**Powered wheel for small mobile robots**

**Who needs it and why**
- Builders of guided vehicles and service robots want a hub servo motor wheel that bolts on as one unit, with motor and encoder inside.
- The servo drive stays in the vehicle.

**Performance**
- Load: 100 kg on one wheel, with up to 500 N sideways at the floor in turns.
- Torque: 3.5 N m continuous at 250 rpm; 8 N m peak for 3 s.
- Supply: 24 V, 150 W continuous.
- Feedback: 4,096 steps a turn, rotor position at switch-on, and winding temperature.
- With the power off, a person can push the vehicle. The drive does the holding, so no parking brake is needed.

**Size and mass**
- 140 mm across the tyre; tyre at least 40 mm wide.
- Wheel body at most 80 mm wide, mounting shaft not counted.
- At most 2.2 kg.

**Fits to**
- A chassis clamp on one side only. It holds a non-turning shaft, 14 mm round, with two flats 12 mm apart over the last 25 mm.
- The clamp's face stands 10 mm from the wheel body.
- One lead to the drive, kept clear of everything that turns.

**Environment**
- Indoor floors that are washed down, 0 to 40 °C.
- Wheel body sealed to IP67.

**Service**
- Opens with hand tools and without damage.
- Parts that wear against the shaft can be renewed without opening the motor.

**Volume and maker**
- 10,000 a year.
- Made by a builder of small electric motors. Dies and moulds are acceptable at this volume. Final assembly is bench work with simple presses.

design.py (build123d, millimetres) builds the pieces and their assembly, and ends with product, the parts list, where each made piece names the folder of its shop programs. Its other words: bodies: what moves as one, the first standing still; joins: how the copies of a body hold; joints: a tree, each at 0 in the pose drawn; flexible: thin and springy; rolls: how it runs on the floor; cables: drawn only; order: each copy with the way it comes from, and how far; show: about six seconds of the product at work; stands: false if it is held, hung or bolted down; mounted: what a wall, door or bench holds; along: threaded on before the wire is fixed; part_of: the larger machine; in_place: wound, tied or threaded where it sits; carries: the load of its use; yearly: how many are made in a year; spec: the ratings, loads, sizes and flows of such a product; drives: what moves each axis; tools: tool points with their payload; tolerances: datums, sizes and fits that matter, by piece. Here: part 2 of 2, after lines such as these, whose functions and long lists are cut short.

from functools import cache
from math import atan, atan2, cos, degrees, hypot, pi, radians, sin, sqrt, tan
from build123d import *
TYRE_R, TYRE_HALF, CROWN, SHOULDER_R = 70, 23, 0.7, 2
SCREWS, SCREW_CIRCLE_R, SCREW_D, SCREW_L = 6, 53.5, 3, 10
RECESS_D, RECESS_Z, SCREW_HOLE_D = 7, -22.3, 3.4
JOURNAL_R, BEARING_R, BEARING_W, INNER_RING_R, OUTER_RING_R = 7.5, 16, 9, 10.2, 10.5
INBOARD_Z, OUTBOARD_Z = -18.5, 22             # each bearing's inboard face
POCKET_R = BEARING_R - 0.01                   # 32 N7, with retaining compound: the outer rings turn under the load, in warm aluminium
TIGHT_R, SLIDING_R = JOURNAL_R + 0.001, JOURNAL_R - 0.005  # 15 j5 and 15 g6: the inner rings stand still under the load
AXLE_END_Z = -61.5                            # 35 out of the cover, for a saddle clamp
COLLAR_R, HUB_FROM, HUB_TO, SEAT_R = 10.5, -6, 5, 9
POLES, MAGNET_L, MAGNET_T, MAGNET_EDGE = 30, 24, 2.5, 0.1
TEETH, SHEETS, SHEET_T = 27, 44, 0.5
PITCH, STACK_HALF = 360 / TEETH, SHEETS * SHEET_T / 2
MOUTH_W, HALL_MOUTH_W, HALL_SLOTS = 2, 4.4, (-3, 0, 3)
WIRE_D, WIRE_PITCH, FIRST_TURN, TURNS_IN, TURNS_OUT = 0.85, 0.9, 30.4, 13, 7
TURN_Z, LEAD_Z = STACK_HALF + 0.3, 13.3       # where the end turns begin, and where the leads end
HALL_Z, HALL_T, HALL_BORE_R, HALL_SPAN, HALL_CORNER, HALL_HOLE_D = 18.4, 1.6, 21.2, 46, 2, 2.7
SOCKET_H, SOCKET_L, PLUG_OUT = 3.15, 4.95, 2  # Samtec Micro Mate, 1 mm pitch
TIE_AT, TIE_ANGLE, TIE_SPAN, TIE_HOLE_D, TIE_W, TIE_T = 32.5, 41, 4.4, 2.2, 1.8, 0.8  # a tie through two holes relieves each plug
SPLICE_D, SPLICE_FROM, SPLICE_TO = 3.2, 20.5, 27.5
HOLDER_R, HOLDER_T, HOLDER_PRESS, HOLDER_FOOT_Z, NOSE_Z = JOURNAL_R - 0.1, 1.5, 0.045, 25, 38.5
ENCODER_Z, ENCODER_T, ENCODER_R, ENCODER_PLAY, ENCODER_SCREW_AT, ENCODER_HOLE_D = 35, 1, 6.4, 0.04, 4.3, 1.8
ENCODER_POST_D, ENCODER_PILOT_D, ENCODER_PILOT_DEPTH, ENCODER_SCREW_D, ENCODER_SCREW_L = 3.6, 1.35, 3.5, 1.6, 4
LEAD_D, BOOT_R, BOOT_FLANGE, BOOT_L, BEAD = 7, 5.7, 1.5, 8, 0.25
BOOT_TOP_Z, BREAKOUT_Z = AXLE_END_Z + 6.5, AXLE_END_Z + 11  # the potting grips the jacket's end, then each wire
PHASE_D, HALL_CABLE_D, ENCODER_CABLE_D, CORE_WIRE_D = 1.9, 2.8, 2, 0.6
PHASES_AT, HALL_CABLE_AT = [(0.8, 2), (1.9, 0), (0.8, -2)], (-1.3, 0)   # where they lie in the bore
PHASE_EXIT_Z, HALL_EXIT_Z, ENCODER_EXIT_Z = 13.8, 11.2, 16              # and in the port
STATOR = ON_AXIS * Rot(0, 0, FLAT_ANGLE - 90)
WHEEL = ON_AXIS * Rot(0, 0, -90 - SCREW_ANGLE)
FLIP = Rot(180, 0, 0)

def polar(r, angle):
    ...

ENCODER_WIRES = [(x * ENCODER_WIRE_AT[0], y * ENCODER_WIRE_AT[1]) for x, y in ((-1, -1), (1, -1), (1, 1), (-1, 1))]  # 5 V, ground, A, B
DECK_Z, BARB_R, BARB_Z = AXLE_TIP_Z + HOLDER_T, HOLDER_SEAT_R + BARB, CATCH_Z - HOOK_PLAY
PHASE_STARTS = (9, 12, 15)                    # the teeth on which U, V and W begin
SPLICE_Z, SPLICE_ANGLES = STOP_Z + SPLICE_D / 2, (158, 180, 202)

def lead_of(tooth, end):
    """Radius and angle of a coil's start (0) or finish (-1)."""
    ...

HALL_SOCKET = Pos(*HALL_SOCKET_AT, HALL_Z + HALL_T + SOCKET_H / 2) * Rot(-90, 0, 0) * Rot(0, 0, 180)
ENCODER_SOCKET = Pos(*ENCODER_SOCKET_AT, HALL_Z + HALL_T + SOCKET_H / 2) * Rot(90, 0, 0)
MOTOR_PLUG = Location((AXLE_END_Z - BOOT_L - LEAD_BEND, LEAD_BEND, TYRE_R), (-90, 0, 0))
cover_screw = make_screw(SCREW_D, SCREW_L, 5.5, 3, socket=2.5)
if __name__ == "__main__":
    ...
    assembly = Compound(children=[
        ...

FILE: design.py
        *[WHEEL * place * Pos(0, 0, RECESS_Z) * FLIP * cover_screw for place in PolarLocations(SCREW_CIRCLE_R, SCREWS)],  # Cover screw
    ])


def on_stator(point, way):
    """A cable's point and heading, given about the axle."""
    at = (STATOR * Pos(*point)).position
    return ["stator", list(at), list(((STATOR * Pos(Vector(point) + Vector(way))).position - at).normalized())]


def round_axle(r, angle, z, out=0, on=0, up=0):
    """The same by radius and angle; the heading goes out, on round the axle, and up toward the drum."""
    return on_stator((*polar(r, angle), z), Vector(out, on, up).rotate(Axis.Z, angle))


def wire(d, finish, *through):
    return {"d": d, "finish": finish, "through": list(through)}


def hoop(tooth, end):
    """The wire from one coil over to the like lead of the next."""
    r, angle = lead_of(tooth, end)
    return wire(WIRE_D, "copper", round_axle(r, angle, LEAD_Z, up=1), round_axle(r, angle + PITCH / 2, LEAD_Z + r * sin(radians(PITCH / 2)), on=1),
                round_axle(r, angle + PITCH, LEAD_Z, up=-1))


def jumper(tooth, on_by, end, r, z):
    """The wire from a group's finish, round over the end turns at r and z, to a lead some teeth further on."""
    (r0, a0), (r1, a1) = lead_of(tooth, -1), lead_of(tooth + on_by, end)
    run = [a0 + 9 + (a1 - a0 - 18) * k / 3 for k in range(4)]
    return wire(WIRE_D, "copper", round_axle(r0, a0, LEAD_Z, up=1), *[round_axle(r, a, z, on=1) for a in run], round_axle(r1, a1, LEAD_Z, up=-1))


def in_bore(x, y, *heights):
    return [on_stator((x, y, z), (0, 0, 1)) for z in heights]


def to_port(x, y, z, bend, way=1):
    """A quarter circle from the bore into the port at z; way is -1 for a cable that comes from the axle's tip."""
    return [on_stator((x - bend * (1 - cos(a)), y, z - way * bend * (1 - sin(a))), (-sin(a), 0, way * cos(a))) for a in (0, pi / 4, pi / 2)]


def to_plug(socket, side, d):
    """Round onto the Hall board, through the tie on that side, and into the plug."""
    return [round_axle(27.5, side * 75, HALL_Z + HALL_T, out=0.45, on=-side, up=0.2),
            *[round_axle(TIE_AT, side * angle, HALL_Z + HALL_T + d / 2 + 0.03, on=-side) for angle in (HALL_SPAN + 1, TIE_ANGLE)],
            on_stator((socket * Pos(0, 0, SOCKET_L + PLUG_OUT)).position, (0, -side, 0))]


def phase_wires(tooth, splice, finish, x, y):
    """From the lead through bore and port to the splice, and the coil's tail from there."""
    r, angle = lead_of(tooth, 0)
    return [wire(PHASE_D, finish, *in_bore(x, y, BREAKOUT_Z), *to_port(x, y, PHASE_EXIT_Z, 3.3 * PHASE_D), on_stator((-COLLAR_R, y, PHASE_EXIT_Z), (-1, 0, 0)),
                 round_axle(SPLICE_FROM, splice, SPLICE_Z, out=1, on=-0.1 * y)),
            wire(WIRE_D, "copper", round_axle(SPLICE_TO, splice, SPLICE_Z + 0.4, out=1), round_axle(r, angle, LEAD_Z, up=-1))]


def names(piece, count):
    return [f"{piece}-{k + 1}" for k in range(count)]


def put(*copies, way=(1, 0, 0), travel=40):
    return {"put": list(copies), "from": list(way), "travel": travel}


def outward(angle):
    return round_axle(0, angle, 0, out=1)[2]


INBOARD = (-1, 0, 0)
LAMINATIONS, LINERS, COILS, MAGNETS = names("Lamination", SHEETS), names("Slot liner", TEETH), names("Coil", TEETH), names("Magnet", POLES)
SENSORS, SPLICES, COVER_SCREWS = names("Hall sensor", len(HALL_SLOTS)), names("Phase splice", len(PHASE_STARTS)), names("Cover screw", SCREWS)

product = {
    "name": "Hub servo wheel, 140 mm",
    "yearly": 10000,
    "part_of": "mobile robot",
    "pieces": {
        "Tyre": {"folder": "tyre", "material": "rubber NR", "finish": "black rubber"},
        "Shell": {"folder": "shell", "material": "aluminium A380", "finish": "gloss black paint"},  # shell and cover are also impregnated against pores
        "Cover": {"folder": "cover", "material": "aluminium A380", "finish": "black paint"},
        "Axle": {"folder": "axle", "material": "alloy steel 42CrMo4", "finish": "blackened steel"},  # toughened bar, 30 HRC, and 55 under the seal; the black is electroless nickel
        "Rotor ring": {"folder": "rotor_ring", "material": "mild steel S235", "finish": "zinc steel"},
        "Carrier": {"folder": "carrier", "material": "aluminium A380", "finish": "aluminium"},
        "Lamination": {"folder": "lamination", "material": "electrical steel M400-50A", "finish": "steel"},  # the strip comes with insulating varnish (C5) on both faces
        "Insulator": {"folder": "insulator", "material": "PA6-GF30", "finish": "#a8ad3c plastic"},
        "Slot liner": {"folder": "slot_liner", "material": "PET", "finish": "white plastic"},  # polyester laminate DMD, class F (155 C)
        "Coil": {"folder": "coil", "material": "copper", "finish": "copper", "flexible": True},  # class 180 enamelled wire, wound on the tooth by a flyer and not bent beforehand
        "Hall board": {"folder": "hall_board", "material": "FR4", "finish": "green plastic"},
        "Encoder board": {"folder": "encoder_board", "material": "FR4", "finish": "green plastic"},
        "Encoder holder": {"folder": "encoder_holder", "material": "PA6-GF30", "finish": "white plastic"},
        "Magnet cup": {"folder": "magnet_cup", "material": "brass C360", "finish": "brass"},
        "Cable boot": {"folder": "cable_boot", "material": "rubber NBR", "finish": "black rubber"},
        "Port grommet": {"folder": "port_grommet", "material": "rubber EPDM", "finish": "black rubber"},
        "Magnet": {"bought": "NdFeB block magnet N38SH 24 x 9.4 x 2.5, nickel plated", "material": "steel", "finish": "nickel", "grams": 4.2},
        "Encoder magnet": {"bought": "MAGNET 6x2.5"},  # N35SH (150 C), magnetised across its diameter
        "Bearing inner ring": {"bought": "BEARING 6002", "grams": 9},
        "Bearing outer ring": {"bought": "BEARING 6002", "grams": 21},
        "Shaft seal": {"bought": "radial shaft seal DIN 3760 AS 14 x 25 x 5 NBR, with dust lip, stainless spring", "material": "rubber NBR", "finish": "black rubber", "grams": 3},
        "O-ring": {"bought": "ORING 98x1.5", "material": "rubber NBR"},
        "Wave washer": {"bought": "crest-to-crest wave washer 15.8 x 19.4 x 0.25, 3 turns, free height 4.8, 35 N at 2.7", "material": "spring steel", "finish": "blackened steel",
                        "grams": 0.6, "flexible": True},
        "Circlip": {"bought": "circlip DIN 471 15 x 1", "material": "spring steel", "finish": "blackened steel", "grams": 0.7, "flexible": True},
        "Hub circlip": {"bought": "circlip DIN 471 18 x 1.2", "material": "spring steel", "finish": "blackened steel", "grams": 1.1, "flexible": True},
        "Bore circlip": {"bought": "circlip DIN 472 32 x 1.2", "material": "spring steel", "finish": "blackened steel", "grams": 2.2, "flexible": True},
        "Key": {"bought": "parallel key DIN 6885 A 5 x 5 x 10", "material": "steel C45", "finish": "steel", "grams": 1.7},
        "Cover screw": {"bought": "ISO4762 M3x10", "finish": "blackened steel"},  # with a locking patch; the black is passivated zinc
        "Hall board screw": {"bought": "ISO7045 M2.5x6"},  # with a locking patch
        "Encoder screw": {"bought": "thread-forming screw for plastics 1.6 x 4, pan head, stainless A2", "material": "stainless steel 304", "finish": "steel", "grams": 0.1,
                          "threads": [{"male": True, "d": ENCODER_SCREW_D, "pitch": -0.65, "from": [0, 0, 0], "to": [0, 0, -ENCODER_SCREW_L]}]},
        "Hall sensor": {"bought": "Hall latch SS41F TO-92S, 5 V 6 mA", "material": "PBT-GF30", "finish": "black plastic", "grams": 0.1},
        "Thermistor": {"bought": "NTC thermistor 10k B3950, glass bead 1.5, insulated legs, 200 C", "material": "glass", "finish": "#b8642c plastic", "grams": 0.02},
        "Hall socket": {"bought": "Samtec T1M-08-F-S-RA socket, 8 ways, 1 A, 125 C", "material": "PPS-GF40", "finish": "white plastic", "grams": 0.2},
        "Encoder socket": {"bought": "Samtec T1M-04-F-S-RA socket, 4 ways, 1 A, 125 C", "material": "PPS-GF40", "finish": "white plastic", "grams": 0.1},
        "Hall plug": {"bought": "Samtec S1SST-08 plug, 8 ways, 1 A, 125 C", "material": "PA6-GF30", "finish": "white plastic", "grams": 0.1},
        "Encoder plug": {"bought": "Samtec S1SST-04 plug, 4 ways, 1 A, 125 C", "material": "PA6-GF30", "finish": "white plastic", "grams": 0.1},
        "Phase splice": {"bought": "crimp splice terminal 1.5 mm2 with sleeve, 19 A", "material": "copper", "finish": "red plastic", "grams": 0.3},
        "Cable tie": {"bought": "cable tie 1.8 x 71, heat stabilised", "material": "PA6", "finish": "white plastic", "grams": 0.1, "flexible": True},
        "Encoder tie": {"bought": "cable tie 1.8 x 71, heat stabilised", "material": "PA6", "finish": "white plastic", "grams": 0.1, "flexible": True},
        "Potting": {"bought": "polyurethane potting resin, non-slump", "material": "resin", "finish": "dark grey plastic", "grams": 0.4},
        "Motor plug": {"bought": "motor plug, 3 x 15 A and 8 signal pins, keyed", "material": "PVC", "finish": "black plastic", "grams": 9},
    },
    "bodies": {
        "stator": ["Axle-1"],
        "wheel": ["Shell-1", "Tyre-1", "Rotor ring-1", *MAGNETS, "Magnet cup-1", "Encoder magnet-1", *names("Bearing outer ring", 2),
                  "Cover-1", "Bore circlip-1", "Shaft seal-1", "O-ring-1", *COVER_SCREWS],
    },
    "joins": [
        ["Tyre-1", "Shell-1", "overmould"],  # bonded by the primer, and keyed by ribs and grooves
        ["Rotor ring-1", "Shell-1", "press"],  # knurled
        *[[magnet, "Rotor ring-1", "glue"] for magnet in MAGNETS],
        ["Magnet cup-1", "Shell-1", "glue"],
        ["Encoder magnet-1", "Magnet cup-1", "glue"],
        ["Bearing outer ring-1", "Cover-1", "press"],  # both with retaining compound for 150 C
        ["Bearing outer ring-2", "Shell-1", "press"],
        ["Bearing inner ring-1", "Axle-1", "press"],
        ["Bore circlip-1", "Cover-1", "snap"],
        ["Shaft seal-1", "Cover-1", "press"],
        ["Carrier-1", "Axle-1", "press"],
        *[[sheet, "Carrier-1", "press"] for sheet in LAMINATIONS],  # knurled; pressed on once, as a pack
        *[[sheet, above, "press"] for above, sheet in zip(LAMINATIONS, LAMINATIONS[1:])],  # the interlocks
        *[[coil, liner, "glue"] for coil, liner in zip(COILS, LINERS)],  # the whole winding is dipped in varnish, which bonds each coil to both its liners
        *[[splice, "Carrier-1", "glue"] for splice in SPLICES],
        *[[sensor, LAMINATIONS[2], "glue"] for sensor in SENSORS],
        *[["Thermistor-1", coil, "glue"] for coil in (COILS[0], COILS[-1])],
        *[[part, "Hall board-1", "solder"] for part in (*SENSORS, "Thermistor-1", "Hall socket-1", "Encoder socket-1")],
        ["Hall plug-1", "Hall socket-1", "press"],  # both plugs hold by their friction locks
        ["Circlip-1", "Axle-1", "snap"],
        ["Hub circlip-1", "Axle-1", "snap"],
        ["Encoder holder-1", "Axle-1", "press"],
        ["Encoder holder-1", "Axle-1", "snap"],
        ["Encoder plug-1", "Encoder socket-1", "press"],
        ["Cable boot-1", "Axle-1", "press"],
        ["Port grommet-1", "Axle-1", "press"],
        ["Port grommet-1", "Axle-1", "glue"],
        ["Potting-1", "Axle-1", "glue"],
        ["Potting-1", "Cable boot-1", "glue"],
        ["Cable tie-1", "Hall board-1", "tie"],
        ["Encoder tie-1", "Hall board-1", "tie"],
    ],
    "joints": [{"name": "spin", "type": "hinge", "on": "stator", "moves": "wheel", "at": [0, 0, TYRE_R], "axis": [1, 0, 0]}],
    "drives": [{"joint": "spin", "by": ["Lamination-1", "Rotor ring-1"], "rated": 3.5, "peak": 8, "speed": 1500, "brake": False}],
    "tools": [{"on": "Tyre-1", "at": [0, 0, TYRE_R], "payload_kg": 100}],
    # Supply: the vehicle's fused servo drive, which also holds the stop circuit; it cuts the phases. There is no brake.
    #   24 V phases U, V, W: 5.8 A rated, 13.3 A peak; plug's power pins > three 0.75 mm2 XLPE wires (150 C) > splices > 9 coils each > star
    #     At 3.5 N m the class F winding reaches 105 C in a room of 25 and 125 in one of 40; the drive trips at 130, and allows the peak for 3 s
    #   5 V from the drive, 35 mA: plug > eight-core FEP cable > Hall board: Hall U, V, W to the drive's inputs, thermistor to its analogue input
    #     15 mA of it: Hall board > four-core FEP cable > encoder board: A and B come back the same way, to the drive's counter
    "cables": [
        wire(LEAD_D, "black rubber", ["stator", list(MOTOR_PLUG.position), [0, -1, 0]],
             ["stator", [AXLE_END_Z - BOOT_L, 0, TYRE_R], [1, 0, 0]], ["stator", [BREAKOUT_Z, 0, TYRE_R], [1, 0, 0]]),
        *[cable for tooth, splice, colour, at in zip(PHASE_STARTS, SPLICE_ANGLES, ("yellow", "green", "blue"), PHASES_AT)
          for cable in phase_wires(tooth, splice, f"{colour} plastic", *at)],
        # The winding's links: within each group, from group to group, and the star point
        *[hoop(tooth, -1) for tooth in range(0, TEETH, 3)],
        *[hoop(tooth, 0) for tooth in range(1, TEETH, 3)],
        *[jumper(start + 9 * group + 2, 7, 0, 31.6 + WIRE_PITCH * phase, 16.3 + 0.3 * phase) for phase, start in enumerate(PHASE_STARTS) for group in range(2)],
        *[jumper(start + 20, 3, -1, 38, 16.6) for start in PHASE_STARTS[:2]],
        wire(HALL_CABLE_D, "grey plastic", *in_bore(*HALL_CABLE_AT, BREAKOUT_Z), *to_port(*HALL_CABLE_AT, HALL_EXIT_Z, 3.1 * HALL_CABLE_D),
             round_axle(18.4, 164.3, HALL_EXIT_Z, out=0.85, on=-1), round_axle(21.6, 139, HALL_EXIT_Z, on=-1),
             round_axle(21.4, 112, 14.3, out=0.15, on=-1, up=0.5), *to_plug(HALL_SOCKET, 1, HALL_CABLE_D)),
        # The encoder's own cable: its cores are soldered in the board, and its plug passes the bore and the port
        *[wire(CORE_WIRE_D, f"{colour} plastic", on_stator((x, y, ENCODER_Z), (0, 0, -1)), on_stator((0.55 * x, 0.95 * y, DECK_Z - 0.5), (-0.15 * x, -0.06 * y, -1)),
               on_stator((0.12 * x, 0.16 * y, HOLDER_FOOT_Z), (0, 0, -1))) for colour, (x, y) in zip(("red", "black", "white", "orange"), ENCODER_WIRES)],
        wire(ENCODER_CABLE_D, "black plastic", on_stator((0, 0, HOLDER_FOOT_Z), (0, 0, -1)), *to_port(0, 0, ENCODER_EXIT_Z, 3.5 * ENCODER_CABLE_D, way=-1),
             on_stator((-COLLAR_R, 0, ENCODER_EXIT_Z), (-1, 0, 0)), round_axle(17, 192.3, 17, out=0.85, on=1, up=0.25),
             round_axle(19.4, 213, 17.8, on=1), round_axle(20.5, 250, 18, out=0.25, on=1), *to_plug(ENCODER_SOCKET, -1, ENCODER_CABLE_D)),
    ],
    "order": [
        {"group": "pack", "steps": [  # stacked and interlocked in the blanking die, which counts the sheets to the pack's height
            {"put": LAMINATIONS[:1]},
            *[put(sheet, way=INBOARD, travel=5) for sheet in LAMINATIONS[1:]]]},
        {"group": "core", "steps": [
            {"put": ["Carrier-1"]},
            put("@pack", way=INBOARD, travel=30),
            put(*LINERS, way=INBOARD, travel=30),
            put("Insulator-1", travel=15),
            put("Insulator-2", way=INBOARD, travel=15),
            *[{"put": [coil], "in_place": "wound"} for coil in COILS],
            put("Thermistor-1", travel=15),  # bedded in heat-conducting epoxy before the varnish dip
            *[put(sensor, way=outward(slot * PITCH), travel=5) for sensor, slot in zip(SENSORS, HALL_SLOTS)]]},  # each bedded in epoxy, in plain view
        {"group": "hall", "steps": [
            {"put": ["Hall board-1"]},
            put("Hall socket-1", "Encoder socket-1", travel=10)]},
        {"group": "rotor", "steps": [
            {"put": ["Shell-1"]},
            {"put": ["Tyre-1"], "in_place": "poured"},  # pressed and vulcanised on the primed shell, over a mandrel and before any magnet is fitted
            put("Rotor ring-1", way=INBOARD),
            put("Magnet cup-1", way=INBOARD, travel=70),
            put("Encoder magnet-1", way=INBOARD, travel=70),
            put("Bearing outer ring-2", "Bearing inner ring-2", way=INBOARD, travel=60),  # pressed on its outer ring
            put(*MAGNETS[::2], way=INBOARD),  # the north poles, in a spacing jig
            put(*MAGNETS[1::2], way=INBOARD)]},  # the south poles fill the gaps
        {"group": "lid", "steps": [
            {"put": ["Cover-1"]},
            put("Bearing outer ring-1", "Bearing inner ring-1", travel=20),  # pressed on its outer ring
            put("Bore circlip-1", travel=10),
            put("O-ring-1", travel=20)]},
        # The bare axle is wired and sealed first; the lead's contacts come crimped, and click into their housing outside the port
        {"put": ["Axle-1"]},
        put("Port grommet-1", way=outward(180), travel=10),
        put("Encoder holder-1", travel=15),
        put("Encoder board-1", travel=15),  # its cable goes ahead of it, before the lead is fed in
        put(*names("Encoder screw", 2), travel=15),
        {"put": ["Potting-1"], "in_place": "poured"},  # into the open mouth, round the lead; it is dug out there to renew the lead
        put("Cable boot-1", way=INBOARD, travel=15),
        put("Key-1", way=outward(0), travel=10),
        put("@core", way=INBOARD, travel=100),
        put("Hub circlip-1", way=INBOARD, travel=70),
        put(*SPLICES, travel=15),  # crimped on tail and wire in free air, then laid down and glued
        put("@hall", travel=30),  # over the sensors' legs, which are soldered from above
        put(*names("Hall board screw", 2), travel=20),
        put("Hall plug-1", way=outward(90), travel=8),
        put("Encoder plug-1", way=outward(270), travel=8),
        {"put": ["Cable tie-1"], "in_place": "threaded"},
        {"put": ["Encoder tie-1"], "in_place": "threaded"},
        put("@lid", way=INBOARD, travel=70),  # pressed on its inner ring, by a sleeve through the seal's seat
        put("Circlip-1", way=INBOARD, travel=60),
        put("Shaft seal-1", way=INBOARD, travel=60),  # over a thin sleeve that covers the flats
        put("Wave washer-1", travel=25),
        put("@rotor", travel=70),  # cold, in a guided press against the magnets' pull; the holder's nose and then the journal slide into the bearing
        put(*COVER_SCREWS, way=INBOARD, travel=20),
        put("Motor plug-1", way=(0, 1, 0), travel=20),  # it comes moulded on the lead, and core, cover and seal pass over it
    ],
    "rolls": {"along": [0, -1, 0], "wheels": [["spin", "Tyre-1"]], "driven_by": "spin"},
    "show": [{"move": {"spin": 240}, "seconds": 2}, {"move": {"spin": -120}, "seconds": 2.5}, {"move": {"spin": 0}, "seconds": 1.5}],
    "stands": False,
    "mounted": ["Axle-1", "Motor plug-1"],  # in the chassis clamp, and in the socket of the vehicle's drive
    "carries": [{"on": ["Tyre-1"], "newtons": 981, "way": [0, 0, 1]}],
    "tolerances": {  # the bearings' tight seats: N7 and j5, about the sizes as drawn
        "Shell": {"features": [{"at": [POCKET_R, 0, OUTBOARD_Z + BEARING_W / 2], "size": [-0.013, 0.012]}]},
        "Cover": {"features": [{"at": [POCKET_R, 0, INBOARD_Z + BEARING_W / 2], "size": [-0.013, 0.012]}]},
        "Axle": {"features": [{"at": [TIGHT_R, 0, INBOARD_Z + BEARING_W / 2], "size": [-0.005, 0.003]}]},
    },
    "spec": {"grams": 2000, "volts": 24, "watts": 150, "ip": 67, "loads": [{"joint": "spin", "newton_metres": 8}]},
}
